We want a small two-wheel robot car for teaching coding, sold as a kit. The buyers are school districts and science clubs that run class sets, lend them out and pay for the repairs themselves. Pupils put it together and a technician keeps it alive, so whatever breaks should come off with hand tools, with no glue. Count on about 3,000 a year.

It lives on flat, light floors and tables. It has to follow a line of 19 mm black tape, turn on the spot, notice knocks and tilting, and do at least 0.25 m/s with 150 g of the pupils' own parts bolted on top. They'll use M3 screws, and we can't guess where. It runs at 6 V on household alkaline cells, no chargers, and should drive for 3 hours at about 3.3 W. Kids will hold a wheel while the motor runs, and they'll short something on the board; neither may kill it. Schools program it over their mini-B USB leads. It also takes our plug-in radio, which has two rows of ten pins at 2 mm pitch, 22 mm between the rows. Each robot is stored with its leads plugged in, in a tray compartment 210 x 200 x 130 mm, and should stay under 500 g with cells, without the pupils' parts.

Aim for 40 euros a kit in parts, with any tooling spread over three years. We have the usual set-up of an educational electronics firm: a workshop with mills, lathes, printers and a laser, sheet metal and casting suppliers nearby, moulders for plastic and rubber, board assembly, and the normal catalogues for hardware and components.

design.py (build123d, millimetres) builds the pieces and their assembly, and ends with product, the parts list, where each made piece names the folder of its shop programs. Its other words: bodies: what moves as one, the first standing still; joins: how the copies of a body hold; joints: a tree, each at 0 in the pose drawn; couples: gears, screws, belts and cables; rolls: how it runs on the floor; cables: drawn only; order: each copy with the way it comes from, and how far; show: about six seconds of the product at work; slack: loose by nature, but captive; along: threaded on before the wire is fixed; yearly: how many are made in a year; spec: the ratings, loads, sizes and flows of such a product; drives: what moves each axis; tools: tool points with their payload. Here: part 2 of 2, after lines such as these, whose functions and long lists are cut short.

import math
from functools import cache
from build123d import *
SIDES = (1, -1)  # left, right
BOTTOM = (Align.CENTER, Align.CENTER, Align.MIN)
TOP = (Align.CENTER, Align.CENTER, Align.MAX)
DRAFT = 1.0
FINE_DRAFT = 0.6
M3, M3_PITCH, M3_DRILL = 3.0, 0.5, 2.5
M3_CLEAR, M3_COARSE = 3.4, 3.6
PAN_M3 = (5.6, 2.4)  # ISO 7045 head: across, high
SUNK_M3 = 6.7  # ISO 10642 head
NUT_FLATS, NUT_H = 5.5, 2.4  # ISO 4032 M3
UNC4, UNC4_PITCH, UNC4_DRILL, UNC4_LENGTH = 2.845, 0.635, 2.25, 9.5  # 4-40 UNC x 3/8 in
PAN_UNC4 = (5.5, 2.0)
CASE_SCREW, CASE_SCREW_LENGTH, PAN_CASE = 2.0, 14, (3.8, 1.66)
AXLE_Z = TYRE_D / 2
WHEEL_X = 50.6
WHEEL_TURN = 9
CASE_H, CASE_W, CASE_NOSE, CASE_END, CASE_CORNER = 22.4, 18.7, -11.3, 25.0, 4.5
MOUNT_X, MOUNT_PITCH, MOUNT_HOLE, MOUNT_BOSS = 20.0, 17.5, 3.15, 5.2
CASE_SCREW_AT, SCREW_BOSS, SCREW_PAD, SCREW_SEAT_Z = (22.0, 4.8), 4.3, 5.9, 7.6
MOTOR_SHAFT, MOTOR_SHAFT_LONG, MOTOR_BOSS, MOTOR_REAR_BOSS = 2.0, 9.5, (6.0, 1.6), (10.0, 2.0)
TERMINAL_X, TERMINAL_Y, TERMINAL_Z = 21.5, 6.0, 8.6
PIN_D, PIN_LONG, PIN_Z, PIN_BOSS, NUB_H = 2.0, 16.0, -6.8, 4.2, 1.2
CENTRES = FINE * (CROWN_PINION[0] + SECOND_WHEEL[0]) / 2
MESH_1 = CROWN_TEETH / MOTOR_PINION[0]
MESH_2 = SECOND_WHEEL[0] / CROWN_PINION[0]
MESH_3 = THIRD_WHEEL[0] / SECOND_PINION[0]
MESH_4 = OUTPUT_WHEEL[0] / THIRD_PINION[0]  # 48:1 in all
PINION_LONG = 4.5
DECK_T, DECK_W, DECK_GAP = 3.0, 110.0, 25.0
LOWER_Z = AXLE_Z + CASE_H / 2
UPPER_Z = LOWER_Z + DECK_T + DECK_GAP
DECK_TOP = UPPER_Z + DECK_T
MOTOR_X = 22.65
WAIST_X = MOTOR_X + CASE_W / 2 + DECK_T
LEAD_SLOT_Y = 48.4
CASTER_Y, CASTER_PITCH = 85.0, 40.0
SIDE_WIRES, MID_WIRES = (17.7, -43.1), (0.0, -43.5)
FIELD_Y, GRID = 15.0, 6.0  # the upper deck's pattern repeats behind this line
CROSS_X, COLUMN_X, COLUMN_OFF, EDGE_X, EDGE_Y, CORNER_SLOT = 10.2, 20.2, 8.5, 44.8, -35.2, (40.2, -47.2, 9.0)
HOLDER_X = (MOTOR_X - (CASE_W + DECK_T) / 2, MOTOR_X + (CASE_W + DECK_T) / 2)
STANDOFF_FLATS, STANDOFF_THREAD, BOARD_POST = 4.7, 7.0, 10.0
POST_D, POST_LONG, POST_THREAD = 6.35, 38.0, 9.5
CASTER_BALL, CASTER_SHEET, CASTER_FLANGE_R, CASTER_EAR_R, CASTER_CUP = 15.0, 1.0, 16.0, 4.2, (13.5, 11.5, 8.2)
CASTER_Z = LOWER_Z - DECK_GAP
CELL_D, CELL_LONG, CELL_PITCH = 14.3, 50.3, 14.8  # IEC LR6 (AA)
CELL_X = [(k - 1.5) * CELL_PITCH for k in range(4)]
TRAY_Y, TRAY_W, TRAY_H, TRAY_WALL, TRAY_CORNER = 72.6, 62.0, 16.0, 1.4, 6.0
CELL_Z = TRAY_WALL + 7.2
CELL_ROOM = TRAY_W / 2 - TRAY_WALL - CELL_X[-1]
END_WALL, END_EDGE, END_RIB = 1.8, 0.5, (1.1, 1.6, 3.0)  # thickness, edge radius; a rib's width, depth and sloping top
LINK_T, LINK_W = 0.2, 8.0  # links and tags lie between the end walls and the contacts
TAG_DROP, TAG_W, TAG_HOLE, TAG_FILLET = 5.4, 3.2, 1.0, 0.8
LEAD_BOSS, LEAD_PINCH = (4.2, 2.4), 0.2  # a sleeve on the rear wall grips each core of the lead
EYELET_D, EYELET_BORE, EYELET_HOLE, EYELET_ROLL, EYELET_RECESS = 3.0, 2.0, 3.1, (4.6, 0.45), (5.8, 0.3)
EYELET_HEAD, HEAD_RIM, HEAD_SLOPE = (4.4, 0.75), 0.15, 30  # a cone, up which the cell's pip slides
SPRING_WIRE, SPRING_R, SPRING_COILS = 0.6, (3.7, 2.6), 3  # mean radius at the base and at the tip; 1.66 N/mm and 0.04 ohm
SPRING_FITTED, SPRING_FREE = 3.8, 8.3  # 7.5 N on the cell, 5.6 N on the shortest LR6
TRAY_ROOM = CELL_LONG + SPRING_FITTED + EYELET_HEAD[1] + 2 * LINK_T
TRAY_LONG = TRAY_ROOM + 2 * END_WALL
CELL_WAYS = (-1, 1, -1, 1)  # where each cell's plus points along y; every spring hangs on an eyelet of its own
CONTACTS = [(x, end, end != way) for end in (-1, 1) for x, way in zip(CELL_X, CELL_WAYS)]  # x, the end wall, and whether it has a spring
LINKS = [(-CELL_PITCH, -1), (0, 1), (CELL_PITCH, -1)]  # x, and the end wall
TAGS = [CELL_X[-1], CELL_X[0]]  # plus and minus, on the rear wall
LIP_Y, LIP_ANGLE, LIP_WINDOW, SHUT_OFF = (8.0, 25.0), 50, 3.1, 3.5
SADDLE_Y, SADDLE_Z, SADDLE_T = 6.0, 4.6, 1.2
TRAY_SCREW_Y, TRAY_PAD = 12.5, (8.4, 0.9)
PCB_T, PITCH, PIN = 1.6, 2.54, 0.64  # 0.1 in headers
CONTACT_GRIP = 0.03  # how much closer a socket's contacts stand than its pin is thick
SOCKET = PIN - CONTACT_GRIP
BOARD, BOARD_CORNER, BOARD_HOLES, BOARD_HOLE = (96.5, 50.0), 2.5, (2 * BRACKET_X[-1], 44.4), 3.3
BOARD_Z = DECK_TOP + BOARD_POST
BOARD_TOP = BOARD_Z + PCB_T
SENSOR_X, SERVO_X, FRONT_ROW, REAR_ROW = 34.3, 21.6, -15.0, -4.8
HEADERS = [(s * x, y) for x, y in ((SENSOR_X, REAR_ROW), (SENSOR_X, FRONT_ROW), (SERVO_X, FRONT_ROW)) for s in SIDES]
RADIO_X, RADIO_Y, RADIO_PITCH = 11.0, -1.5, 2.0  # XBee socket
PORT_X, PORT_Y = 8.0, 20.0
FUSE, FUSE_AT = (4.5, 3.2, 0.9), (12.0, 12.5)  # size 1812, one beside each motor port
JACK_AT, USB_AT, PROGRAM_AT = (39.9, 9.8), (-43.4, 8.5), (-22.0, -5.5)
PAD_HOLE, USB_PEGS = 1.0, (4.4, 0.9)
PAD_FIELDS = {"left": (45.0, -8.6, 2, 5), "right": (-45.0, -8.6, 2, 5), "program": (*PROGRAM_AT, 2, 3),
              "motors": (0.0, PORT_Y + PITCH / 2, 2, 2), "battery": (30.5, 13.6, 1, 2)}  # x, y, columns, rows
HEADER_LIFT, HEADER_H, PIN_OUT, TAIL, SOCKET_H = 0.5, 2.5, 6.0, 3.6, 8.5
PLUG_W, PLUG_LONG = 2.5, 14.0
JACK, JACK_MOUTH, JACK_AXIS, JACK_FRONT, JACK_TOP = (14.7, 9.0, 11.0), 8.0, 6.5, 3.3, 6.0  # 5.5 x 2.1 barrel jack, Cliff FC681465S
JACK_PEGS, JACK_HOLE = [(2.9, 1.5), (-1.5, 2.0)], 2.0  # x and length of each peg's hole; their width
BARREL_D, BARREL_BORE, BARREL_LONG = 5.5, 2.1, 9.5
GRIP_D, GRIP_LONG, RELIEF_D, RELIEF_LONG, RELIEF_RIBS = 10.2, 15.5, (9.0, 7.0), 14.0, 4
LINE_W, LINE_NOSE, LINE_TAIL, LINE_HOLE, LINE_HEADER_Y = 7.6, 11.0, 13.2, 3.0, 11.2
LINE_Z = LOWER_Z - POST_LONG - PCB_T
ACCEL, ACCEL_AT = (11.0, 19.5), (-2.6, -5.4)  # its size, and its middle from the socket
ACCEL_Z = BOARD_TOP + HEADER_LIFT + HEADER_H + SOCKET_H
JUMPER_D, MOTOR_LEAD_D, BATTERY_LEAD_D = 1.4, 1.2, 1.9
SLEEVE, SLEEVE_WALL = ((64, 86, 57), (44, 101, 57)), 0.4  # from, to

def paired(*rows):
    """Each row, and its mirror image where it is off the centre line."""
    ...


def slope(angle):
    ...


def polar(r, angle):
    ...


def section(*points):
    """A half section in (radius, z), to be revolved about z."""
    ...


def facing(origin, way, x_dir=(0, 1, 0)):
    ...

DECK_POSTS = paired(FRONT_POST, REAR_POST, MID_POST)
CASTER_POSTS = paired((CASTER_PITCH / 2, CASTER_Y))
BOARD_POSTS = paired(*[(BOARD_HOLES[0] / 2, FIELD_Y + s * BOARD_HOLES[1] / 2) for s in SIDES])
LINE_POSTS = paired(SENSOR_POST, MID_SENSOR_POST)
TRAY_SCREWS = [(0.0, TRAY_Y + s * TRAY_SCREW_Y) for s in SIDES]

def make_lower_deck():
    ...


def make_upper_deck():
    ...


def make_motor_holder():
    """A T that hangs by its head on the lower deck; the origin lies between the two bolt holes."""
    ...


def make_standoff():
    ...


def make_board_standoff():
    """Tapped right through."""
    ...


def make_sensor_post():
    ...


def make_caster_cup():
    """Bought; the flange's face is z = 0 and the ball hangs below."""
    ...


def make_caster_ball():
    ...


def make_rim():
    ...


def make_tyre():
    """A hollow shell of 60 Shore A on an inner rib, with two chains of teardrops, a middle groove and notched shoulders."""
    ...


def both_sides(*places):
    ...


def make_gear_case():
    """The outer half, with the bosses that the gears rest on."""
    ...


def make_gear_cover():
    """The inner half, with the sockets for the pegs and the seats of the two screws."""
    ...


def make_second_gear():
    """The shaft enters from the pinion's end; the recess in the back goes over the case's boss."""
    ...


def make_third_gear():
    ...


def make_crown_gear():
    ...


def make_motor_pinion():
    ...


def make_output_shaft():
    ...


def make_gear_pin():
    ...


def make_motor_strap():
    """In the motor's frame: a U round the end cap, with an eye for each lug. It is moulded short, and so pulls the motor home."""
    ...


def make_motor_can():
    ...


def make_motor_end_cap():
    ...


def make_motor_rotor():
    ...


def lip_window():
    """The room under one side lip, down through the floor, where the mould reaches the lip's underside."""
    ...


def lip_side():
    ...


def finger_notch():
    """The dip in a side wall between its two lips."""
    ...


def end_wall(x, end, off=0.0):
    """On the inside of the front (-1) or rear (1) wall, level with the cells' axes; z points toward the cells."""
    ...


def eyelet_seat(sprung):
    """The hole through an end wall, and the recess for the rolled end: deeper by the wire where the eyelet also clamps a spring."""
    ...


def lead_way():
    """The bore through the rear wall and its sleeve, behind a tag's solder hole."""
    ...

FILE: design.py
@cache
def make_battery_holder():
    half, lean = TRAY_W / 2, slope(FINE_DRAFT)
    with BuildPart() as lip:
        with BuildSketch(Plane.XZ):
            with Locations((CELL_X[-1], CELL_Z)):
                Circle(CELL_ROOM + TRAY_WALL)
                Circle(CELL_ROOM, mode=Mode.SUBTRACT)
                with Locations((CELL_ROOM * math.cos(math.radians(LIP_ANGLE)), 0)):
                    Rectangle(CELL_D, CELL_D, align=Align.MIN, mode=Mode.INTERSECT)
        extrude(amount=-TRAY_LONG / 2)
        extrude(Plane.YZ * lip_side(), half, mode=Mode.INTERSECT)
    with BuildPart() as saddle:
        with BuildSketch(Plane.XY.offset(TRAY_WALL)):
            Rectangle(TRAY_W - TRAY_WALL, SADDLE_T)
        extrude(amount=SADDLE_Z - TRAY_WALL, taper=DRAFT)
        with Locations(*[(x, 0, CELL_Z) for x in CELL_X]):
            Cylinder(CELL_Z - TRAY_WALL - 0.02, 2 * SADDLE_T, rotation=(90, 0, 0), mode=Mode.SUBTRACT)
    with BuildPart() as rib:
        wide, deep, top = END_RIB
        with BuildSketch(Plane.XY.offset(TRAY_WALL)):
            Rectangle(wide + 2 * TRAY_H * lean, 2 * deep)
        extrude(amount=TRAY_H - TRAY_WALL, taper=FINE_DRAFT)
        with BuildSketch(Plane.YZ):
            Polygon((-deep, 0), (deep, 0), (deep, TRAY_H - top), (0, TRAY_H - 0.4), (-deep, TRAY_H - top), align=None)
        extrude(amount=wide, both=True, mode=Mode.INTERSECT)
    with BuildPart() as tray:
        with BuildSketch(Plane.XZ) as end:
            Polygon((CELL_Z * lean - half, 0), (half - CELL_Z * lean, 0), (half, CELL_Z), (half - 0.2, TRAY_H), (0.2 - half, TRAY_H), (-half, CELL_Z), align=None)
            fillet(end.vertices().group_by(Axis.Y)[-1], TRAY_CORNER)
        extrude(amount=TRAY_LONG / 2, both=True)
        fillet([e for e in tray.edges() if abs(e.center().Y) > 1 and e.center().Z > 1], END_EDGE)
        with BuildSketch(Plane.XY.offset(CELL_Z)):
            Rectangle(TRAY_W - 2 * TRAY_WALL, TRAY_ROOM)
        extrude(amount=TRAY_WALL - CELL_Z, taper=FINE_DRAFT, mode=Mode.SUBTRACT)
        with BuildSketch(Plane.XY.offset(CELL_Z)):
            Rectangle(2 * TRAY_W, TRAY_ROOM)
        extrude(amount=TRAY_H, taper=-FINE_DRAFT, mode=Mode.SUBTRACT)
        extrude(Plane.YZ * finger_notch(), half, both=True, mode=Mode.SUBTRACT)
        with GridLocations(0, 2 * SADDLE_Y, 1, 2):
            add(saddle.part)
        for feature, mode in ((lip_window(), Mode.SUBTRACT), (lip.part, Mode.ADD)):
            pair = [feature, feature.mirror(Plane.XZ)]
            add(pair + [p.mirror(Plane.YZ) for p in pair], mode=mode)
        with Locations((0, -TRAY_ROOM / 2), *paired((CELL_PITCH, TRAY_ROOM / 2))):  # ribs between the cells; none where a link crosses
            add(rib.part)
        with Locations(*[end_wall(x, 1, -END_WALL) * Pos(0, -TAG_DROP) for x in TAGS]):  # sleeves for the lead
            Cone(LEAD_BOSS[0] / 2 - 0.1, LEAD_BOSS[0] / 2, LEAD_BOSS[1], align=TOP)
        add([end_wall(x, end) * eyelet_seat(sprung) for x, end, sprung in CONTACTS] + [end_wall(x, 1) * lead_way() for x in TAGS], mode=Mode.SUBTRACT)
        with Locations(*[(0, s * TRAY_SCREW_Y, TRAY_WALL) for s in SIDES]):
            Cone(TRAY_PAD[0] / 2, TRAY_PAD[0] / 2 - 0.5, TRAY_PAD[1], align=BOTTOM)
        with Locations(*[(0, s * TRAY_SCREW_Y, TRAY_WALL + TRAY_PAD[1]) for s in SIDES]):
            CounterSinkHole(M3_CLEAR / 2, SUNK_M3 / 2, counter_sink_angle=90)
    return tray.part


@cache
def make_contact_link():
    with BuildPart() as link:
        with BuildSketch():
            SlotCenterToCenter(CELL_PITCH, LINK_W)
            with GridLocations(CELL_PITCH, 0, 2, 1):
                Circle(EYELET_HOLE / 2, mode=Mode.SUBTRACT)
        extrude(amount=LINK_T)
    return link.part


@cache
def make_solder_tag():
    """A core of the lead is threaded through its sleeve and soldered into the tail while the tag is still loose; then the tag is drawn home and riveted."""
    with BuildPart() as tag:
        with BuildSketch() as outline:
            Circle(LINK_W / 2)
            SlotCenterPoint((0, -TAG_DROP / 2), (0, 0), TAG_W)
            fillet([v for v in outline.vertices() if -LINK_W / 2 < v.Y < -TAG_W], TAG_FILLET)
            Circle(EYELET_HOLE / 2, mode=Mode.SUBTRACT)
            with Locations((0, -TAG_DROP)):
                Circle(TAG_HOLE / 2, mode=Mode.SUBTRACT)
        extrude(amount=LINK_T)
    return tag.part


def eyelet_head():
    """Its outline in (radius, z), from the shank to the bore."""
    head, high = EYELET_HEAD
    return [(EYELET_D / 2, 0), (head / 2, 0), (head / 2, HEAD_RIM), (head / 2 - (high - HEAD_RIM) / slope(HEAD_SLOPE), high), (EYELET_BORE / 2, high)]


@cache
def make_contact_eyelet():
    """As set: the head on z = 0 meets the cell's pip or clamps a spring's eye; the far end is rolled over outside the wall."""
    grip, (roll, roll_h) = LINK_T + END_WALL - EYELET_RECESS[1], EYELET_ROLL
    with BuildPart() as eyelet:
        revolve(section(*eyelet_head(), (EYELET_BORE / 2, -grip - roll_h), (roll / 2, -grip - roll_h), (roll / 2, -grip), (EYELET_D / 2, -grip)), Axis.Z)
        fillet(eyelet.edges().group_by(Axis.Z)[0], 0.3)
    return eyelet.part


@cache
def make_contact_spring():
    """Bought, and drawn as fitted: a flat eye for the rivet, a spiral out to the base, the tapering coils, and a flat tip that curls inward."""
    eye, (base, tip), low, high = (EYELET_HOLE + SPRING_WIRE) / 2, SPRING_R, SPRING_WIRE / 2, SPRING_FITTED - SPRING_WIRE / 2
    runs = [(270, eye, eye, low, low), (180, eye, base, low, low), (90, base, base, low, low), (360 * SPRING_COILS, base, tip, low, high), (60, tip, tip, high, high), (240, tip, tip / 2, high, high)]
    points, turned = [(eye, 0, low)], 0
    for angle, r0, r1, z0, z1 in runs:
        for a in range(30, angle + 1, 30):
            points.append((*polar(r0 + (r1 - r0) * a / angle, math.radians(turned + a)), z0 + (z1 - z0) * a / angle))
        turned += angle
    with BuildPart() as spring:
        with BuildLine() as wire:
            Spline(*points)
        with BuildSketch(Plane(wire.line @ 0, z_dir=wire.line % 0)):
            Circle(SPRING_WIRE / 2)
        sweep(path=wire.line, is_frenet=True)
    return spring.part


@cache
def make_cell():
    with BuildPart() as cell:
        Cylinder(CELL_D / 2, CELL_LONG - 1.2, align=BOTTOM)
        chamfer(cell.edges().filter_by(GeomType.CIRCLE), 0.4)
        Cylinder(2.55, CELL_LONG, align=BOTTOM)
    return cell.part


# ======== Boards, bare

@cache
def make_mainboard():
    with BuildPart() as board:
        with BuildSketch():
            RectangleRounded(*BOARD, BOARD_CORNER)
            with GridLocations(*BOARD_HOLES, 2, 2):
                Circle(BOARD_HOLE / 2, mode=Mode.SUBTRACT)
            for x, y, columns, rows in PAD_FIELDS.values():
                with Locations((x, y)), GridLocations(PITCH, PITCH, columns, rows):
                    Circle(PAD_HOLE / 2, mode=Mode.SUBTRACT)
            with Locations(USB_AT), GridLocations(0, USB_PEGS[0], 1, 2):
                Circle(USB_PEGS[1] / 2, mode=Mode.SUBTRACT)
            (slot_x, slot_w), (hole_x, hole_d) = JACK_PEGS
            with Locations(JACK_AT):
                with Locations((slot_x, 0)):
                    SlotOverall(JACK_HOLE, slot_w, rotation=90, mode=Mode.SUBTRACT)
                with Locations((hole_x, 0)):
                    Circle(hole_d / 2, mode=Mode.SUBTRACT)
        extrude(amount=PCB_T)
    return board.part


@cache
def make_line_sensor_board():
    """The origin is the screw hole; the reflectance sensor looks down from the nose."""
    with BuildPart() as board:
        with BuildSketch():
            with Locations((0, -LINE_NOSE)):
                Rectangle(LINE_W, LINE_NOSE + LINE_TAIL, align=(Align.CENTER, Align.MIN))
            Circle(LINE_HOLE / 2, mode=Mode.SUBTRACT)
        extrude(amount=PCB_T)
    return board.part


@cache
def make_accelerometer_board():
    """The origin is the middle of its socket."""
    with BuildPart() as board:
        with BuildSketch():
            with Locations(ACCEL_AT):
                Rectangle(*ACCEL)
            with GridLocations(PITCH, PITCH, 2, 3):
                Circle(PAD_HOLE / 2, mode=Mode.SUBTRACT)
        extrude(amount=PCB_T)
    return board.part


# ======== Bought connectors: the board's face is z = 0

def pin_block(columns, rows, lift, height, pitch=PITCH, pin=SOCKET):
    """An insulator with a square hole for each pin."""
    with BuildPart() as block:
        with BuildSketch(Plane.XY.offset(lift)):
            RectangleRounded(columns * pitch - 0.04, rows * pitch - 0.04, 0.25)
            with GridLocations(pitch, pitch, columns, rows):
                Rectangle(pin, pin, mode=Mode.SUBTRACT)
        extrude(amount=height)
    return block.part


@cache
def make_header_body():
    return pin_block(2, 3, HEADER_LIFT, HEADER_H)


@cache
def make_header_pin():
    """Upright, with its solder foot toward +x."""
    with BuildPart() as pin:
        Box(PIN, PIN, HEADER_LIFT + HEADER_H + PIN_OUT, align=BOTTOM)
        chamfer(pin.edges().group_by(Axis.Z)[-1], 0.15)
        Box(TAIL - PITCH / 2, PIN, HEADER_LIFT, align=(Align.MIN, Align.CENTER, Align.MIN))
    return pin.part


@cache
def make_service_header():
    with BuildPart() as header:
        with GridLocations(0, PITCH, 1, 2):
            Box(PITCH, PITCH, HEADER_H, align=BOTTOM)
            Box(PIN, PIN, HEADER_H + PIN_OUT, align=BOTTOM)
            Box(PIN, PIN, PCB_T + 1, align=TOP)
    return header.part


@cache
def make_accelerometer_socket():
    with BuildPart() as socket:
        add(pin_block(2, 3, 0, SOCKET_H))
        with Locations((0, 0, 1.5)), GridLocations(PITCH, PITCH, 2, 3):
            Box(PIN, PIN, PCB_T + 2.3, align=TOP)
    return socket.part


@cache
def make_radio_socket():
    with BuildPart() as socket:
        add(pin_block(1, 10, 0, 4.5, RADIO_PITCH, 0.8))
        with Locations(*[((-1) ** (k + 1) * 1.5, (4.5 - k) * RADIO_PITCH) for k in range(10)]):
            Box(1.8, 0.5, 0.25, align=BOTTOM)
    return socket.part


@cache
def make_motor_port():
    """Three-way socket lying on its side, its mouth toward +x."""
    with BuildPart() as port:
        Box(SOCKET_H, 3 * PITCH, PITCH, align=(Align.MIN, Align.CENTER, Align.MIN))
        tail = extrude(section((0, PITCH / 2 + 0.15), (-1.6, PITCH / 2 + 0.15), (-2.5, 0.3), (-4.5, 0.3), (-4.5, 0), (-2.3, 0), (-1.4, PITCH / 2 - 0.15), (0, PITCH / 2 - 0.15)), PIN / 2, both=True, mode=Mode.PRIVATE)
        with GridLocations(0, PITCH, 1, 3):
            add(tail)
            with Locations((SOCKET_H, 0, PITCH / 2)):
                Box(PIN_OUT + 0.5, SOCKET, SOCKET, align=(Align.MAX, Align.CENTER, Align.CENTER), mode=Mode.SUBTRACT)
    return port.part


@cache
def make_sensor_header():
    """Three pins lying on the board, pointing to +y."""
    with BuildPart() as header:
        Box(3 * PITCH - 0.1, HEADER_H, PITCH, align=(Align.CENTER, Align.MIN, Align.MIN))
        with GridLocations(PITCH, 0, 3, 1):
            with Locations((0, -2.4, PITCH / 2)):
                Box(PIN, 2.4 + HEADER_H + PIN_OUT, PIN, align=(Align.CENTER, Align.MIN, Align.CENTER))
            with Locations((0, -2.4, 0)):
                Box(PIN, PIN, PITCH / 2 + PIN / 2, align=BOTTOM)
                Box(PIN, 2.2, 0.4, align=(Align.CENTER, Align.MAX, Align.MIN))
    return header.part


@cache
def make_jumper_plug():
    """A one-way crimp socket; the lead leaves at the top."""
    with BuildPart() as plug:
        Box(PLUG_W, PLUG_W, PLUG_LONG, align=BOTTOM)
        chamfer(plug.edges().filter_by(Axis.Z), 0.15)
        Box(SOCKET, SOCKET, PIN_OUT + 1, align=BOTTOM, mode=Mode.SUBTRACT)
        with Locations((PLUG_W / 2, 0, 6)):  # latch window
            Box(0.6, 1.4, 2.5, mode=Mode.SUBTRACT)
    return plug.part


@cache
def make_motor_plug():
    with BuildPart() as plug:
        Box(PLUG_W, PLUG_W, PLUG_LONG, align=BOTTOM)
        chamfer(plug.edges().filter_by(Axis.Z), 0.15)
        Box(PIN, PIN, PIN_OUT, align=TOP)
    return plug.part


@cache
def make_power_jack():
    """Its mouth toward +x; the origin lies amid its four tabs, of which those at -y are the centre pin's."""
    long, wide, high = JACK
    with BuildPart() as jack:
        with BuildSketch(Plane.YZ.offset(JACK_MOUTH)):
            Rectangle(wide - 1, JACK_AXIS, align=(Align.CENTER, Align.MIN))
            with Locations((0, JACK_AXIS)):
                Circle(wide / 2 - 0.5)
        extrude(amount=-long)
        with BuildSketch():  # front block, and the flat top that the placing nozzle takes
            with Locations((JACK_MOUTH, 0)):
                Rectangle(JACK_FRONT, wide, align=(Align.MAX, Align.CENTER))
                RectangleRounded(JACK_MOUTH, JACK_TOP, 1.0, align=(Align.MAX, Align.CENTER))
        extrude(amount=high)
        with GridLocations(6, 0, 2, 1):
            Box(1.5, wide + 4, 0.4, align=BOTTOM)
        for x, hole in JACK_PEGS:
            with Locations((x, 0)):
                Cone(hole / 2 - 0.2, hole / 2 - 0.1, PCB_T - 0.4, align=TOP)
        with BuildSketch(Plane.YZ.offset(JACK_MOUTH)):
            with Locations((0, JACK_AXIS)):
                Circle(BARREL_D / 2 + 0.3)
                Circle((BARREL_BORE + CONTACT_GRIP) / 2, mode=Mode.SUBTRACT)
        extrude(amount=-BARREL_LONG, mode=Mode.SUBTRACT)
    return jack.part


@cache
def make_power_plug():
    """Moulded on the battery lead; the barrel points to -z."""
    step = RELIEF_LONG / RELIEF_RIBS
    with BuildPart() as plug:
        revolve(section((BARREL_BORE / 2, -BARREL_LONG), (BARREL_D / 2, -BARREL_LONG), (BARREL_D / 2, 0), (GRIP_D / 2 - 0.5, 0), (GRIP_D / 2, 0.5), (GRIP_D / 2, GRIP_LONG - 5),
                        (RELIEF_D[0] / 2, GRIP_LONG), (RELIEF_D[1] / 2 - 0.6, GRIP_LONG), (BATTERY_LEAD_D + 0.4, GRIP_LONG + RELIEF_LONG), (0, GRIP_LONG + RELIEF_LONG),
                        (0, 1), (BARREL_BORE / 2, 1)), Axis.Z)
        for k in range(RELIEF_RIBS):
            with BuildSketch(Plane.XZ) as rib:
                with Locations((0, GRIP_LONG + (k + 1) * step)):
                    Rectangle((RELIEF_D[0] + (RELIEF_D[1] - RELIEF_D[0]) * (k + 1) / RELIEF_RIBS) / 2, step - 1.2, align=(Align.MIN, Align.MAX))
                fillet(rib.vertices().group_by(Axis.X)[-1], 0.7)
            revolve(axis=Axis.Z)
        with Locations(*[(0, 0, 4 + k) for k in range(5)]):  # grip
            Torus(GRIP_D / 2, 0.25, mode=Mode.SUBTRACT)
    return plug.part


@cache
def make_lead_sleeve():
    """Shrunk over the splice between the holder's cores and the plug's twin lead."""
    with BuildPart() as sleeve:
        with BuildSketch():
            SlotCenterToCenter(BATTERY_LEAD_D, BATTERY_LEAD_D + 2 * SLEEVE_WALL)
            SlotCenterToCenter(BATTERY_LEAD_D, BATTERY_LEAD_D, mode=Mode.SUBTRACT)
        extrude(amount=math.dist(*SLEEVE))
    return sleeve.part


@cache
def make_usb_socket():
    """Mini-B, its mouth toward -x."""
    with BuildPart() as socket:
        for grow, start, mode in ((0.4, 3.3, Mode.ADD), (0, 0.5, Mode.SUBTRACT)):
            with BuildSketch(Plane.YZ.offset(start)):
                Polygon((-2.8 - grow, 0.4 - grow), (2.8 + grow, 0.4 - grow), (3.45 + grow, 1.8), (3.45 + grow, 3.5 + grow), (-3.45 - grow, 3.5 + grow), (-3.45 - grow, 1.8), align=None)
            extrude(amount=-5.9 - start, mode=mode)
        with Locations((0.5, 0, 2.2)):
            Box(5, 5, 1.4, align=(Align.MAX, Align.CENTER, Align.CENTER))
        with Locations((2.6, 0), (-2.9, 0)):
            Box(1.8, 10, 0.3, align=BOTTOM)
    return socket.part


@cache
def make_motor_fuse():
    with BuildPart() as fuse:
        Box(*FUSE, align=BOTTOM)
    return fuse.part


# ======== Bought fasteners: the origin is the face that bears on the work, or the top of a sunk head

@cache
def pan_screw(d, length, head, point=0.35):
    across, high = head
    with BuildPart() as screw:
        with BuildSketch(Plane.XZ):
            with BuildLine():
                Polyline((0.28 * across, high), (0, high), (0, -length), (max(d / 2 - point, 0.2), -length), (d / 2, point - length), (d / 2, 0), (across / 2, 0), (across / 2, 0.42 * high))
                RadiusArc((across / 2, 0.42 * high), (0.28 * across, high), -0.36 * across)
            make_face()
        revolve(axis=Axis.Z)
        with BuildSketch(Plane.XY.offset(high)):  # cross recess
            Rectangle(0.54 * across, 0.14 * across)
            Rectangle(0.14 * across, 0.54 * across)
        extrude(amount=-0.55 * high, mode=Mode.SUBTRACT)
    return screw.part


@cache
def make_sunk_screw():
    with BuildPart() as screw:
        revolve(section((0, 0), (0, -10), (M3 / 2 - 0.3, -10), (M3 / 2, -9.7), (M3 / 2, (M3 - SUNK_M3) / 2), (SUNK_M3 / 2, 0)), Axis.Z)
        with BuildSketch():
            RegularPolygon(1.0, 6, major_radius=False)
        extrude(amount=-1.3, mode=Mode.SUBTRACT)
    return screw.part


@cache
def make_nut():
    r = NUT_FLATS / 2
    with BuildPart() as nut:
        with BuildSketch():
            RegularPolygon(r, 6, major_radius=False)
        extrude(amount=NUT_H)
        revolve(section((M3 / 2, 0), (r, 0), (r + 0.5, 0.35), (r + 0.5, NUT_H - 0.35), (r, NUT_H), (M3 / 2, NUT_H)), Axis.Z, mode=Mode.INTERSECT)
    return nut.part


# ======== Places

FLIP = Rot(180, 0, 0)
ON_BOARD = Pos(0, FIELD_Y, BOARD_TOP)
IN_TRAY = Pos(0, TRAY_Y, DECK_TOP)
IN_CRADLE = Plane((CASE_END, 0, 0), x_dir=(0, -1, 0), z_dir=(-1, 0, 0)).location
BOLTS = [(s, AXLE_Z + t * MOUNT_PITCH / 2) for s in SIDES for t in SIDES]
HEADER_PINS = [(x + s * PITCH / 2, y + k * PITCH, s) for x, y in HEADERS for s in SIDES for k in (-1, 0, 1)]
JUMPER_COLUMNS = [SENSOR_X + PITCH / 2, PITCH / 2 - SENSOR_X, SENSOR_X - PITCH / 2]  # left, right and middle sensor


def gearbox(s):
    """The right unit is the left one turned over, so that the terminals of both face inboard."""
    return facing((s * MOTOR_X, 0, AXLE_Z), (-s, 0, 0))


def geared(s, x, ratio):
    """A gear's place when the wheels stand at WHEEL_TURN."""
    return gearbox(s) * Pos(x, 0, 0) * Rot(0, 0, -WHEEL_TURN * ratio)


def rotor_place(s):
    return gearbox(s) * IN_CRADLE * Rot(0, 0, -WHEEL_TURN * MESH_1 * MESH_2 * MESH_3 * MESH_4)


def wheel_place(s):
    return facing((s * WHEEL_X, 0, AXLE_Z), (s, 0, 0)) * Rot(0, 0, WHEEL_TURN)


if __name__ == "__main__":
    screw = pan_screw(M3, 6, PAN_M3)
    post_screw = pan_screw(UNC4, UNC4_LENGTH, PAN_UNC4)
    plug_z = HEADER_LIFT + HEADER_H
    accelerometer = Pos(-SENSOR_X, FIELD_Y + FRONT_ROW, ACCEL_Z)
    assembly = Compound(children=[
        Pos(0, 0, LOWER_Z) * make_lower_deck(),  # Lower deck-1
        Pos(0, 0, UPPER_Z) * make_upper_deck(),  # Upper deck-1
        *[facing((s * x - DECK_T / 2, MOUNT_X, AXLE_Z), (1, 0, 0)) * make_motor_holder() for s in SIDES for x in HOLDER_X],  # Motor holder
        *[Pos(x, y, LOWER_Z + DECK_T) * make_standoff() for x, y in DECK_POSTS],  # Standoff
        *[Pos(x, y, CASTER_Z) * make_standoff() for x, y in CASTER_POSTS],  # Standoff
        *[Pos(x, y, DECK_TOP) * make_board_standoff() for x, y in BOARD_POSTS],  # Board standoff
        *[Pos(x, y, LOWER_Z - POST_LONG) * make_sensor_post() for x, y in LINE_POSTS],  # Sensor post
        Pos(0, CASTER_Y, CASTER_Z) * make_caster_cup(),  # Caster cup-1
        Pos(0, CASTER_Y, CASTER_BALL / 2) * make_caster_ball(),  # Caster ball-1
        *[wheel_place(s) * make_rim() for s in SIDES],  # Rim
        *[wheel_place(s) * make_tyre() for s in SIDES],  # Tyre
        *[gearbox(s) * FLIP * make_gear_case() for s in SIDES],  # Gear case
        *[gearbox(s) * make_gear_cover() for s in SIDES],  # Gear cover
        *[gearbox(s) * Pos(CENTRES, 0, PIN_Z) * make_gear_pin() for s in SIDES],  # Gear pin
        *[geared(s, 0, 1) * make_output_shaft() for s in SIDES],  # Output shaft
        *[geared(s, CENTRES, -MESH_4) * make_third_gear() for s in SIDES],  # Third gear
        *[geared(s, 0, MESH_4 * MESH_3) * make_second_gear() for s in SIDES],  # Second gear
        *[geared(s, CENTRES, -MESH_4 * MESH_3 * MESH_2) * make_crown_gear() for s in SIDES],  # Crown gear
        *[rotor_place(s) * Pos(0, 0, MOTOR_SHAFT_LONG - PINION_LONG) * make_motor_pinion() for s in SIDES],  # Motor pinion
        *[rotor_place(s) * make_motor_rotor() for s in SIDES],  # Motor rotor
        *[gearbox(s) * IN_CRADLE * make_motor_can() for s in SIDES],  # Motor can
        *[gearbox(s) * IN_CRADLE * make_motor_end_cap() for s in SIDES],  # Motor end cap
        *[gearbox(s) * IN_CRADLE * make_motor_strap() for s in SIDES],  # Motor strap
        *[gearbox(s) * Pos(x, y, SCREW_SEAT_Z) * pan_screw(CASE_SCREW, CASE_SCREW_LENGTH, PAN_CASE, 1.6) for s in SIDES for x, y in both_sides(CASE_SCREW_AT)],  # Case screw
        *[facing((s * WAIST_X, MOUNT_X, z), (s, 0, 0)) * pan_screw(M3, 30, PAN_M3) for s, z in BOLTS],  # Motor screw
        *[facing((s * (HOLDER_X[0] - DECK_T / 2), MOUNT_X, z), (-s, 0, 0), (0, 0, 1)) * make_nut() for s, z in BOLTS],  # Nut
        *[Pos(x, y, UPPER_Z) * FLIP * make_nut() for x, y in TRAY_SCREWS],  # Nut
        *[Pos(x, y, LOWER_Z) * FLIP * screw for x, y in DECK_POSTS],  # Screw
        *[Pos(x, y, DECK_TOP) * screw for x, y in DECK_POSTS],  # Screw
        *[Pos(x, y, LOWER_Z + DECK_T) * screw for x, y in CASTER_POSTS],  # Screw
        *[Pos(x, y, CASTER_Z - CASTER_SHEET) * FLIP * screw for x, y in CASTER_POSTS],  # Screw
        *[Pos(x, y, UPPER_Z) * FLIP * screw for x, y in BOARD_POSTS],  # Screw
        *[Pos(x, y, BOARD_TOP) * screw for x, y in BOARD_POSTS],  # Screw
        *[Pos(x, y, LOWER_Z + DECK_T) * post_screw for x, y in LINE_POSTS],  # Post screw
        *[Pos(x, y, LINE_Z) * FLIP * post_screw for x, y in LINE_POSTS],  # Post screw
        IN_TRAY * make_battery_holder(),  # Battery holder-1
        *[Pos(x, y, DECK_TOP + TRAY_WALL + TRAY_PAD[1]) * make_sunk_screw() for x, y in TRAY_SCREWS],  # Holder screw
        *[IN_TRAY * end_wall(x, end) * make_contact_link() for x, end in LINKS],  # Contact link
        *[IN_TRAY * end_wall(x, 1) * make_solder_tag() for x in TAGS],  # Solder tag
        *[IN_TRAY * end_wall(x, end, LINK_T + sprung * SPRING_WIRE) * make_contact_eyelet() for x, end, sprung in CONTACTS],  # Contact eyelet
        *[IN_TRAY * end_wall(x, -way, LINK_T) * make_contact_spring() for x, way in zip(CELL_X, CELL_WAYS)],  # Contact spring
        *[IN_TRAY * end_wall(x, -way, LINK_T + SPRING_FITTED) * make_cell() for x, way in zip(CELL_X, CELL_WAYS)],  # Cell
        facing(SLEEVE[0], Vector(SLEEVE[1]) - Vector(SLEEVE[0]), (0, 0, 1)) * make_lead_sleeve(),  # Lead sleeve-1
        Pos(0, FIELD_Y, BOARD_Z) * make_mainboard(),  # Mainboard-1
        *[ON_BOARD * Pos(x, y) * make_header_body() for x, y in HEADERS],  # Header body
        *[ON_BOARD * Pos(x, y) * Rot(0, 0, 90 - 90 * s) * make_header_pin() for x, y, s in HEADER_PINS],  # Header pin
        ON_BOARD * Pos(PROGRAM_AT[0] - PITCH / 2, PROGRAM_AT[1] + PITCH / 2) * make_service_header(),  # Service header-1
        *[ON_BOARD * Pos(s * RADIO_X, RADIO_Y) * make_radio_socket() for s in SIDES],  # Radio socket
        *[ON_BOARD * Pos(s * PORT_X, PORT_Y) * Rot(0, 0, 90 - 90 * s) * make_motor_port() for s in SIDES],  # Motor port
        ON_BOARD * Pos(*JACK_AT) * make_power_jack(),  # Power jack-1
        ON_BOARD * Pos(*USB_AT) * make_usb_socket(),  # USB socket-1
        *[ON_BOARD * Pos(s * FUSE_AT[0], FUSE_AT[1]) * make_motor_fuse() for s in SIDES],  # Motor fuse
        ON_BOARD * facing((JACK_AT[0] + JACK_MOUTH, JACK_AT[1], JACK_AXIS), (1, 0, 0)) * make_power_plug(),  # Power plug-1
        *[ON_BOARD * facing((s * (PORT_X + SOCKET_H), PORT_Y + k * PITCH, PITCH / 2), (s, 0, 0)) * make_motor_plug() for s in SIDES for k in (-1, 0)],  # Motor plug
        *[ON_BOARD * Pos(x, REAR_ROW + k * PITCH, plug_z) * make_jumper_plug() for x in JUMPER_COLUMNS for k in (-1, 0, 1)],  # Jumper plug
        *[facing((x + k * PITCH, y + LINE_HEADER_Y + HEADER_H, LINE_Z + PCB_T + PITCH / 2), (0, 1, 0), (0, 0, 1)) * make_jumper_plug() for x, y in LINE_POSTS for k in (-1, 0, 1)],  # Jumper plug
        *[Pos(x, y, LINE_Z) * make_line_sensor_board() for x, y in LINE_POSTS],  # Line sensor board
        *[Pos(x, y + LINE_HEADER_Y, LINE_Z + PCB_T) * make_sensor_header() for x, y in LINE_POSTS],  # Sensor header
        accelerometer * make_accelerometer_board(),  # Accelerometer board-1
        accelerometer * FLIP * make_accelerometer_socket(),  # Accelerometer socket-1
    ])


def made(name, material, finish, **more):
    return name, {"folder": name.lower().replace(" ", "_"), "material": material, "finish": finish, **more}


def bought(name, what, finish=None, material=None, grams=None, **more):
    known = {"finish": finish, "material": material, "grams": grams}
    return name, {"bought": what, **{k: v for k, v in known.items() if v}, **more}


def tapped(d, pitch, *spans):
    return [{"male": False, "d": d, "pitch": pitch, "from": [0, 0, a], "to": [0, 0, b]} for a, b in spans]


def copies(name, first, last=None):
    return [f"{name}-{k}" for k in range(first, (last or first) + 1)]


def put(names, way, travel=30):
    return {"put": [names] if isinstance(names, str) else names, "from": list(way), "travel": travel}


def lead(colour, d, start, points, end, guided=None):
    """A wire that leaves its first point along start and arrives at its last along end; guided: its way at other points."""
    p = [Vector(q) for q in points]
    between = [(b - a).normalized() / (b - a).length + (c - b).normalized() / (c - b).length for a, b, c in zip(p, p[1:], p[2:])]
    ways = [Vector((guided or {}).get(k, w)).normalized() for k, w in enumerate((start, *between, end))]
    return {"d": d, "finish": f"{colour} plastic", "through": [["chassis", [round(v, 2) for v in q], [round(v, 3) for v in w]] for q, w in zip(p, ways)]}

def jumper(colour, sensor, pin, lower, upper, arch):
    """From a sensor's pin (-1 signal, 0 supply, 1 ground) through both decks to its pin on the mainboard."""
    x, y = LINE_POSTS[sensor][0] + pin * PITCH, LINE_POSTS[sensor][1] + LINE_HEADER_Y + HEADER_H + PLUG_LONG
    z, plug = LINE_Z + PCB_T + PITCH / 2, (JUMPER_COLUMNS[sensor], FIELD_Y + REAR_ROW + pin * PITCH, BOARD_TOP + HEADER_LIFT + HEADER_H + PLUG_LONG)
    route = [(x, y, z), (x, y + 5, z + 2), (x, y + 7, z + 7), (x, y + 4.5, z + 12.5), (x, y - 3, z + 17), ((x + lower[0]) / 2, lower[1] + 6 + 2 * pin, LOWER_Z - 14), (*lower, LOWER_Z - 2), (*lower, LOWER_Z + DECK_T + 2),
             (*upper, UPPER_Z - 3), (*upper, DECK_TOP), *arch, plug]
    return lead(colour, JUMPER_D, (0, 1, 0), route, DOWN)


def motor_lead(colour, s, pole, loop):
    """From the motor port (pole -1 red, 0 black) round the loop and through the lower deck to the motor's tag."""
    plug = (s * (PORT_X + SOCKET_H + PLUG_LONG), FIELD_Y + PORT_Y + pole * PITCH, BOARD_TOP + PITCH / 2)
    slot, tag = (s * HOLDER_X[0], LEAD_SLOT_Y + (-3 if pole else 3)), (s * (MOTOR_X - TERMINAL_Z), CASE_END + TERMINAL_X, AXLE_Z + (TERMINAL_Y if pole else -TERMINAL_Y))
    below = [] if pole else [(slot[0] - s, slot[1], AXLE_Z + 1)]
    route = [plug, *loop, (s * 18, slot[1], LOWER_Z + 15), (*slot, LOWER_Z + 6), (*slot, LOWER_Z + 1), *below, tag]
    return lead(colour, MOTOR_LEAD_D, (s, 0, 0), route, (0.6 * s, 0.2, -0.7) if pole else (s, -0.6, -0.4))


def battery_lead(s, tail):
    """One core of the twin lead, from the plug through its sleeve in the holder's wall to the tag of the left (plus) or right (minus) cell."""
    plug = (JACK_AT[0] + JACK_MOUTH + GRIP_LONG + RELIEF_LONG, FIELD_Y + JACK_AT[1], BOARD_TOP + JACK_AXIS)
    x, z = s * CELL_X[-1], DECK_TOP + CELL_Z - TAG_DROP
    twin = [(u, v, w + s * BATTERY_LEAD_D / 2) for u, v, w in (plug, *BATTERY_LOOP, *SLEEVE)]
    route = [*twin, *tail, (x, TRAY_Y + TRAY_LONG / 2 + LEAD_BOSS[1], z), (x, TRAY_Y + TRAY_ROOM / 2, z)]
    along = Vector(SLEEVE[1]) - Vector(SLEEVE[0])
    return lead("black", BATTERY_LEAD_D, (1, 0, 0), route, FRONT, {len(twin) - 2: along, len(twin) - 1: along, len(route) - 2: FRONT})


def gearmotor_steps(n, s):
    inboard = (-s, 0, 0)
    return [
        {"group": f"motor {n}", "steps": [{"put": [f"Motor can-{n}", f"Motor end cap-{n}", f"Motor rotor-{n}"]}, put(f"Motor pinion-{n}", FRONT)]},
        {"group": f"gearmotor {n}", "steps": [
            {"put": [f"Gear case-{n}"]},
            *[put(f"{name}-{n}", inboard) for name in ("Gear pin", "Crown gear", "Second gear", "Third gear", "Output shaft", "Gear cover")],
            put(copies("Case screw", 2 * n - 1, 2 * n), inboard), put(f"@motor {n}", REAR), put(f"Motor strap-{n}", REAR)]},
        put(copies("Motor holder", 2 * n - 1, 2 * n), UP, 40), put(f"@gearmotor {n}", DOWN, 40),
        *[step for k in (2 * n - 1, 2 * n) for step in (put(f"Nut-{k}", DOWN), put(f"Motor screw-{k}", (s, 0, 0), 35))],
        {"group": f"wheel {n}", "steps": [{"put": [f"Rim-{n}"]}, put(f"Tyre-{n}", (s, 0, 0))]},
    ]


UP, DOWN, FRONT, REAR, LEFT, RIGHT = (0, 0, 1), (0, 0, -1), (0, -1, 0), (0, 1, 0), (1, 0, 0), (-1, 0, 0)
BATTERY_LOOP = [(86, 27, 92), (97, 33, 88), (106, 41, 81), (105, 54.5, 71), (85, 71, 62)]
WHEELS = {"left": (1, 1), "right": (2, -1)}  # copy number, side
GEAR_TRAIN = {"third gear": ("Third gear", CENTRES), "second gear": ("Second gear", 0), "crown gear": ("Crown gear", CENTRES)}
RED, YELLOW, WHITE, BLACK = "#d50f16 plastic", "#f7d916 plastic", "white plastic", "black plastic"
MOTOR = "brushed DC motor, size 130, 6 V 1.5 W, knurled shaft"
CASTER = "steel ball caster, 15 mm ball, two-hole flange"
HEADER = "pin header connector 2x3, 2.54 mm, surface mount, 3 A"

product = {
    "name": "Two-wheel educational robot car",
    "yearly": 3000,
    "pieces": dict([
        made("Lower deck", "PETG", RED),
        made("Upper deck", "PETG", RED),
        made("Motor holder", "PETG", RED),
        made("Rim", "ABS", YELLOW),
        made("Tyre", "rubber NR", "black rubber"),
        made("Gear case", "ABS", YELLOW),
        made("Gear cover", "ABS", YELLOW),
        made("Output shaft", "acetal (POM)", WHITE),
        made("Third gear", "acetal (POM)", WHITE),
        made("Second gear", "acetal (POM)", WHITE),
        made("Crown gear", "acetal (POM)", WHITE),
        made("Motor pinion", "acetal (POM)", WHITE),
        made("Motor strap", "TPU", "clear", flexible=True),
        made("Battery holder", "ABS", BLACK),
        made("Contact link", "brass C260", "nickel"),
        made("Contact eyelet", "brass C260", "nickel", set=True),
        made("Solder tag", "brass C260", "tin"),
        made("Mainboard", "FR4", RED),
        made("Line sensor board", "FR4", RED),
        made("Accelerometer board", "FR4", RED),
        bought("Motor can", MOTOR, "zinc steel", "steel", 10),
        bought("Motor end cap", MOTOR, BLACK, "PA6", 1.5),
        bought("Motor rotor", MOTOR, "steel", "steel", 6),
        bought("Caster cup", CASTER, "zinc steel", "steel", 21),
        bought("Caster ball", CASTER, "chrome", "steel", 14),
        bought("Standoff", "hexagon spacer M3 x 25, female both ends, brass", "brass", "brass", 3.1, threads=tapped(M3, M3_PITCH, (0, STANDOFF_THREAD), (DECK_GAP, DECK_GAP - STANDOFF_THREAD))),
        bought("Board standoff", "hexagon spacer M3 x 10, tapped through, brass", "brass", "brass", 1.0, threads=tapped(M3, M3_PITCH, (0, BOARD_POST))),
        bought("Sensor post", "round spacer 4-40 x 1.5 in, female both ends, nylon", WHITE, "PA6", 1.2, threads=tapped(UNC4, UNC4_PITCH, (0, POST_THREAD), (POST_LONG, POST_LONG - POST_THREAD))),
        bought("Contact spring", f"conical AA battery spring with rivet eye, nickel-plated music wire {SPRING_WIRE}, free length {SPRING_FREE}", "nickel", "spring steel", 0.2, flexible=True),
        bought("Lead sleeve", "heat-shrink tube 4.8 mm", BLACK, "PVC", 0.15),
        bought("Gear pin", "ISO2338 2x16"),
        bought("Case screw", "TAPPING 2x14"),
        bought("Motor screw", "ISO7045 M3x30"),
        bought("Screw", "ISO7045 M3x6"),
        bought("Holder screw", "ISO10642 M3x10", "zinc steel"),  # under the cells
        bought("Nut", "ISO4032 M3"),
        bought("Post screw", "pan head screw 4-40 UNC x 3/8 in", "zinc steel", "steel", 0.7,
               threads=[{"male": True, "d": UNC4, "pitch": UNC4_PITCH, "from": [0, 0, 0], "to": [0, 0, -UNC4_LENGTH]}]),
        bought("Cell", "CELL AA", finish="aluminium"),
        bought("Header body", HEADER, BLACK, "PA6", 0.12),
        bought("Header pin", HEADER, "gold", "brass", 0.04),
        bought("Service header", "pin header 1x2, 2.54 mm", BLACK, "PA6", 0.12),
        bought("Radio socket", "socket strip 1x10, 2 mm, surface mount", BLACK, "PA6", 0.4),
        bought("Motor port", "socket connector 1x3, 2.54 mm, right angle, 3 A", BLACK, "PA6", 0.3),
        bought("Power jack", "barrel jack 5.5 x 2.1, surface mount, 2.5 A", BLACK, "PBT-GF30", 1.5),
        bought("USB socket", "USB mini-B socket", "nickel", "steel", 0.7),
        bought("Motor fuse", "resettable fuse 1812, surface mount, holds 0.3 A, trips at 0.6 A", BLACK, "FR4", 0.03),
        bought("Power plug", "barrel plug 5.5 x 2.1 moulded on its lead, 2.5 A", BLACK, "PVC", 4),
        bought("Motor plug", "wire connector 1x1 with crimp pin contact, 2.54 mm, 3 A", BLACK, "PA6", 0.15),
        bought("Jumper plug", "wire connector 1x1 with crimp socket contact, 2.54 mm, 3 A", BLACK, "PA6", 0.15),
        bought("Sensor header", "pin header connector 1x3, 2.54 mm, right angle, 3 A", BLACK, "PA6", 0.2),
        bought("Accelerometer socket", "socket connector 2x3, 2.54 mm, 3 A", BLACK, "PA6", 0.5),
    ]),
    "bodies": {
        "chassis": ["Lower deck-1"],
        **{f"{side} wheel": [f"Rim-{n}", f"Tyre-{n}", f"Output shaft-{n}"] for side, (n, s) in WHEELS.items()},
        **{f"{side} {gear}": [f"{piece}-{n}"] for side, (n, _) in WHEELS.items() for gear, (piece, _) in GEAR_TRAIN.items()},
        **{f"{side} rotor": [f"Motor rotor-{n}", f"Motor pinion-{n}"] for side, (n, s) in WHEELS.items()},
        "caster ball": ["Caster ball-1"],
    },
    "joins": [
        *[[f"{a}-{n}", f"{b}-{n}", how] for n in (1, 2) for a, b, how in (
            ("Rim", "Output shaft", "press"), ("Tyre", "Rim", "snap"), ("Motor pinion", "Motor rotor", "press"), ("Gear pin", "Gear case", "press"),
            ("Motor strap", "Gear case", "snap"), ("Motor strap", "Gear cover", "snap"))],
        *[[eyelet, "Battery holder-1", "stake"] for eyelet in copies("Contact eyelet", 1, 8)],
        *[[f"Contact eyelet-{CONTACTS.index((x, -way, True)) + 1}", f"Contact spring-{k}", "stake"] for k, (x, way) in enumerate(zip(CELL_X, CELL_WAYS), 1)],
        *[[f"Cell-{n}", "Battery holder-1", "rests"] for n in (2, 3)],  # they lie in saddles and are also nipped end to end by their springs
        *[[part, "Mainboard-1", "solder"] for part in (*copies("Header pin", 1, 36), "Service header-1", *copies("Radio socket", 1, 2), *copies("Motor port", 1, 2), "Power jack-1", "USB socket-1", *copies("Motor fuse", 1, 2))],
        *[[f"Sensor header-{n}", f"Line sensor board-{n}", "solder"] for n in (1, 2, 3)],
        ["Accelerometer socket-1", "Accelerometer board-1", "solder"],
        *[[f"Header body-{k // 6 + 1}", f"Header pin-{k + 1}", "press"] for k in range(len(HEADER_PINS))],
        *[["Accelerometer socket-1", pin, "press"] for pin in copies("Header pin", 19, 24)],
        *[[f"Jumper plug-{k + 1}", f"Header pin-{pin}", "press"] for k, pin in enumerate((1, 2, 3, 7, 8, 9, 4, 5, 6))],
        *[[f"Jumper plug-{k + 10}", f"Sensor header-{k // 3 + 1}", "press"] for k in range(9)],
        *[[f"Motor plug-{k + 1}", f"Motor port-{k // 2 + 1}", "press"] for k in range(4)],
        ["Power plug-1", "Power jack-1", "press"],
    ],
    "joints": [  # gears and shaft run greased, straight on the pin and in the case; the grease isn't drawn
        *[{"name": f"{side} {gear}", "type": "hinge", "on": "chassis", "moves": f"{side} {gear}", "at": [s * MOTOR_X, y, AXLE_Z], "axis": [1, 0, 0]}
          for side, (_, s) in WHEELS.items() for gear, (_, y) in {"wheel": ("Rim", 0), **GEAR_TRAIN}.items()],
        *[{"name": f"{side} rotor", "type": "hinge", "on": "chassis", "moves": f"{side} rotor", "at": [s * MOTOR_X, CASE_END, AXLE_Z], "axis": [0, -s, 0]}
          for side, (n, s) in WHEELS.items()],
        {"name": "caster", "type": "ball", "on": "chassis", "moves": "caster ball", "at": [0, CASTER_Y, CASTER_BALL / 2], "axis": [1, 0, 0], "slack": True},
    ],
    "couples": [
        {"follows": f"{side} {follower}", "drive": f"{side} {driver}", "ratio": ratio, "between": [f"{a}-{n}", f"{b}-{n}"]}
        for side, (n, s) in WHEELS.items() for follower, driver, ratio, a, b in (
            ("third gear", "wheel", -MESH_4, "Third gear", "Output shaft"), ("second gear", "third gear", -MESH_3, "Second gear", "Third gear"),
            ("crown gear", "second gear", -MESH_2, "Crown gear", "Second gear"), ("rotor", "crown gear", MESH_1, "Motor pinion", "Crown gear"))],
    "rolls": {"along": list(FRONT), "wheels": [["left wheel", "Tyre-1"], ["right wheel", "Tyre-2"], ["caster.turn", "Caster ball-1"]]},
    "drives": [{"joint": f"{side} wheel", "by": [f"Motor can-{n}", f"Motor rotor-{n}"], "rated": 0.078, "peak": 0.078, "speed": 504, "brake": False} for side, (n, s) in WHEELS.items()],
    "tools": [{"on": "Upper deck-1", "at": [0, -20, DECK_TOP], "payload_kg": 0.15}],  # an allowance for what is screwed to the deck
    # Rails: VBAT, 6 V and 1.9 A at most, from four AA cells through the twin lead, the jack (centre plus), a resettable fuse and the power switch's MOSFET.
    #        The fuse holds 1.25 A and trips at 2.5 A: driving takes 0.55 A, a start of both motors 1.3 A for a moment, a short 4 to 5.5 A.
    #        +5V, 0.2 A, from an MIC5219 on VBAT; +3V3, 0.1 A, from an MIC5205 for the radio socket.
    # Left and right motor, 1 A stalled: bridges A and B of the TB6612FNG (1.2 A each), each through its motor fuse, by a red and a black lead from each motor port.
    # Line sensors, 25 mA each on +5V: left to A3 (blue), middle to A2 (yellow), right to A6 (green), each with a red and a black jumper.
    # Accelerometer: I2C on A4 and A5, plugged straight on its header. The motor switch stops both drives by the bridge's standby pin.
    # The leads are soldered to the motors' tags and the holder's solder tags, and crimped in their plugs. There are no brakes, encoders or fans.
    "cables": [
        jumper("blue", 0, -1, (15.7, -45.1), (COLUMN_X, -37.7), [(23, -30.5, 86), (26.5, -16.5, 96.5), (31, -5.5, 106.5), (34.3, 2.4, 109.9)]),
        jumper("red", 0, 0, (16.8, -44.0), (COLUMN_X, -36.1), [(21.6, -31.5, 88), (24.5, -17, 99), (30, -4, 107), (34.2, 4.8, 109.3)]),
        jumper("black", 0, 1, (17.9, -42.9), (COLUMN_X, -34.5), [(19.6, -31, 87.5), (22.5, -22, 100), (29, -5, 108.5), (34.2, 6.8, 110)]),
        jumper("green", 1, -1, (-17.9, -42.9), (-COLUMN_X, -37.9), [(-22, -32.5, 90), (-26, -20, 102.5), (-30, -5, 110.5), (-32.4, 3.3, 110.2)]),
        jumper("red", 1, 0, (-16.8, -44.0), (-COLUMN_X, -36.3), [(-23, -31, 89.5), (-27.5, -19.5, 102), (-31.5, -5, 110.5), (-33.6, 5, 110.2)]),
        jumper("black", 1, 1, (-15.7, -45.1), (-COLUMN_X, -32.5), [(-22, -26, 85.5), (-25, -16.5, 95), (-29, -4, 108.5), (-31.6, 7, 111)]),
        jumper("yellow", 2, -1, (1.6, MID_WIRES[1]), (0.8, -34.6), [(3, -28.5, 83.5), (10, -15, 94.5), (19.5, -4, 103.2), (28.2, 2.9, 109.7)]),
        jumper("red", 2, 0, (-1.6, MID_WIRES[1]), (-0.8, -34.6), [(1, -28.5, 83.5), (7.5, -15, 94), (17.5, -4, 103.6), (27.0, 5.7, 110.2)]),
        jumper("black", 2, 1, MID_WIRES, (0, -33.1), [(3, -27, 82.5), (13, -14, 92.5), (22, -2.5, 103.5), (29.2, 7.4, 110.6)]),
        motor_lead("red", 1, -1, [(39, 33.3, 90), (50, 39, 89.5), (58, 45, 85.5), (63.5, 44.5, 79), (61, 44, 71), (50, 46, 67.5)]),
        motor_lead("black", 1, 0, [(38, 36, 90), (47, 40, 91), (56, 47, 89), (66, 46.5, 86), (72, 45, 79), (68, 48, 71), (57, 51, 68)]),
        motor_lead("red", -1, -1, [(-40, 34, 91.5), (-47, 38, 98.5), (-45, 45, 104), (-37.5, 51.5, 100), (-34.5, 53.5, 90), (-35.3, 53.1, 76), (-35.3, 53.1, 71), (-30, 49, 63)]),
        motor_lead("black", -1, 0, [(-40, 37, 93), (-44.5, 41, 101.5), (-40, 48, 107.5), (-34.5, 55, 100), (-36, 54.5, 88), (-38.3, 50.1, 77), (-38.3, 50.1, 71), (-31, 52, 62)]),
        battery_lead(1, [(31, 111.5, 58.5), (23, 116.5, 66), (21.8, 113, 75)]),
        battery_lead(-1, [(24, 114, 55.5), (0, 118, 61), (-17, 116, 70), (-21.5, 111, 76.3)]),
    ],
    "order": [
        {"put": ["Lower deck-1"]},
        *[step for n, s in WHEELS.values() for step in gearmotor_steps(n, s)],
        put(copies("Standoff", 1, 5), UP), put(copies("Screw", 1, 5), DOWN, 40),
        put("@wheel 1", LEFT), put("@wheel 2", RIGHT),
        put(copies("Standoff", 6, 7), DOWN), put(copies("Screw", 11, 12), UP),
        put(["Caster cup-1", "Caster ball-1"], DOWN), put(copies("Screw", 13, 14), DOWN),
        *[step for n in (1, 2, 3) for step in (
            {"group": f"line sensor {n}", "steps": [
                {"put": [f"Line sensor board-{n}"]}, put(f"Sensor header-{n}", UP), put(f"Sensor post-{n}", UP), put(f"Post screw-{n + 3}", DOWN),
                *[put(plug, REAR) for plug in copies("Jumper plug", 3 * n + 7, 3 * n + 9)]]},
            put(f"@line sensor {n}", DOWN, 45), put(f"Post screw-{n}", UP))],
        {"group": "battery holder", "steps": [
            {"put": ["Battery holder-1"]},
            put(["Contact link-1", "Contact link-3"], REAR, 10), put(["Contact link-2", *copies("Solder tag", 1, 2)], FRONT, 10),
            put(["Contact spring-2", "Contact spring-4"], REAR, 10), put(["Contact spring-1", "Contact spring-3"], FRONT, 10),
            put(copies("Contact eyelet", 1, 4), REAR, 10), put(copies("Contact eyelet", 5, 8), FRONT, 10)]},
        {"group": "upper deck", "steps": [
            {"put": ["Upper deck-1"]}, put(copies("Board standoff", 1, 4), UP), put(copies("Screw", 15, 18), DOWN),
            put("@battery holder", UP), put(copies("Holder screw", 1, 2), UP), put(copies("Nut", 5, 6), DOWN)]},
        put("@upper deck", UP), put(copies("Screw", 6, 10), UP),
        {"group": "mainboard", "steps": [
            {"put": ["Mainboard-1"]},
            *[put([f"Header body-{n}", *copies("Header pin", 6 * n - 5, 6 * n)], UP) for n in range(1, 7)],
            put(["Service header-1", *copies("Radio socket", 1, 2), *copies("Motor port", 1, 2), "Power jack-1", "USB socket-1", *copies("Motor fuse", 1, 2)], UP)]},
        put("@mainboard", UP), put(copies("Screw", 19, 22), UP),
        *[put(f"Motor plug-{n}", LEFT if n < 3 else RIGHT, 7) for n in (1, 2, 3, 4)],
        {"group": "accelerometer", "steps": [{"put": ["Accelerometer board-1"]}, put("Accelerometer socket-1", DOWN)]},
        put("@accelerometer", UP), *[put(plug, UP) for plug in copies("Jumper plug", 1, 9)],
        *[{"put": [cell], "path": [[-2.6 * s, 0, 3.6], [0, 0, 20]]} for cell, s in (("Cell-1", -1), ("Cell-4", 1))],
        put(["Cell-2", "Cell-3"], UP), put("Power plug-1", LEFT), put("Lead sleeve-1", (Vector(SLEEVE[0]) - Vector(SLEEVE[1])).normalized()),
    ],
    "show": [
        {"move": {"roll": 400}, "seconds": 2},
        {"move": {"roll": 250}, "seconds": 1},
        {"move": {"roll": 350}, "seconds": 1},
        {"move": {"roll": 0}, "seconds": 2},
    ],
    "spec": {"grams": 457, "volts": 6, "watts": 3.3, "run_hours": 3},  # mass, draw and running time are estimates
}
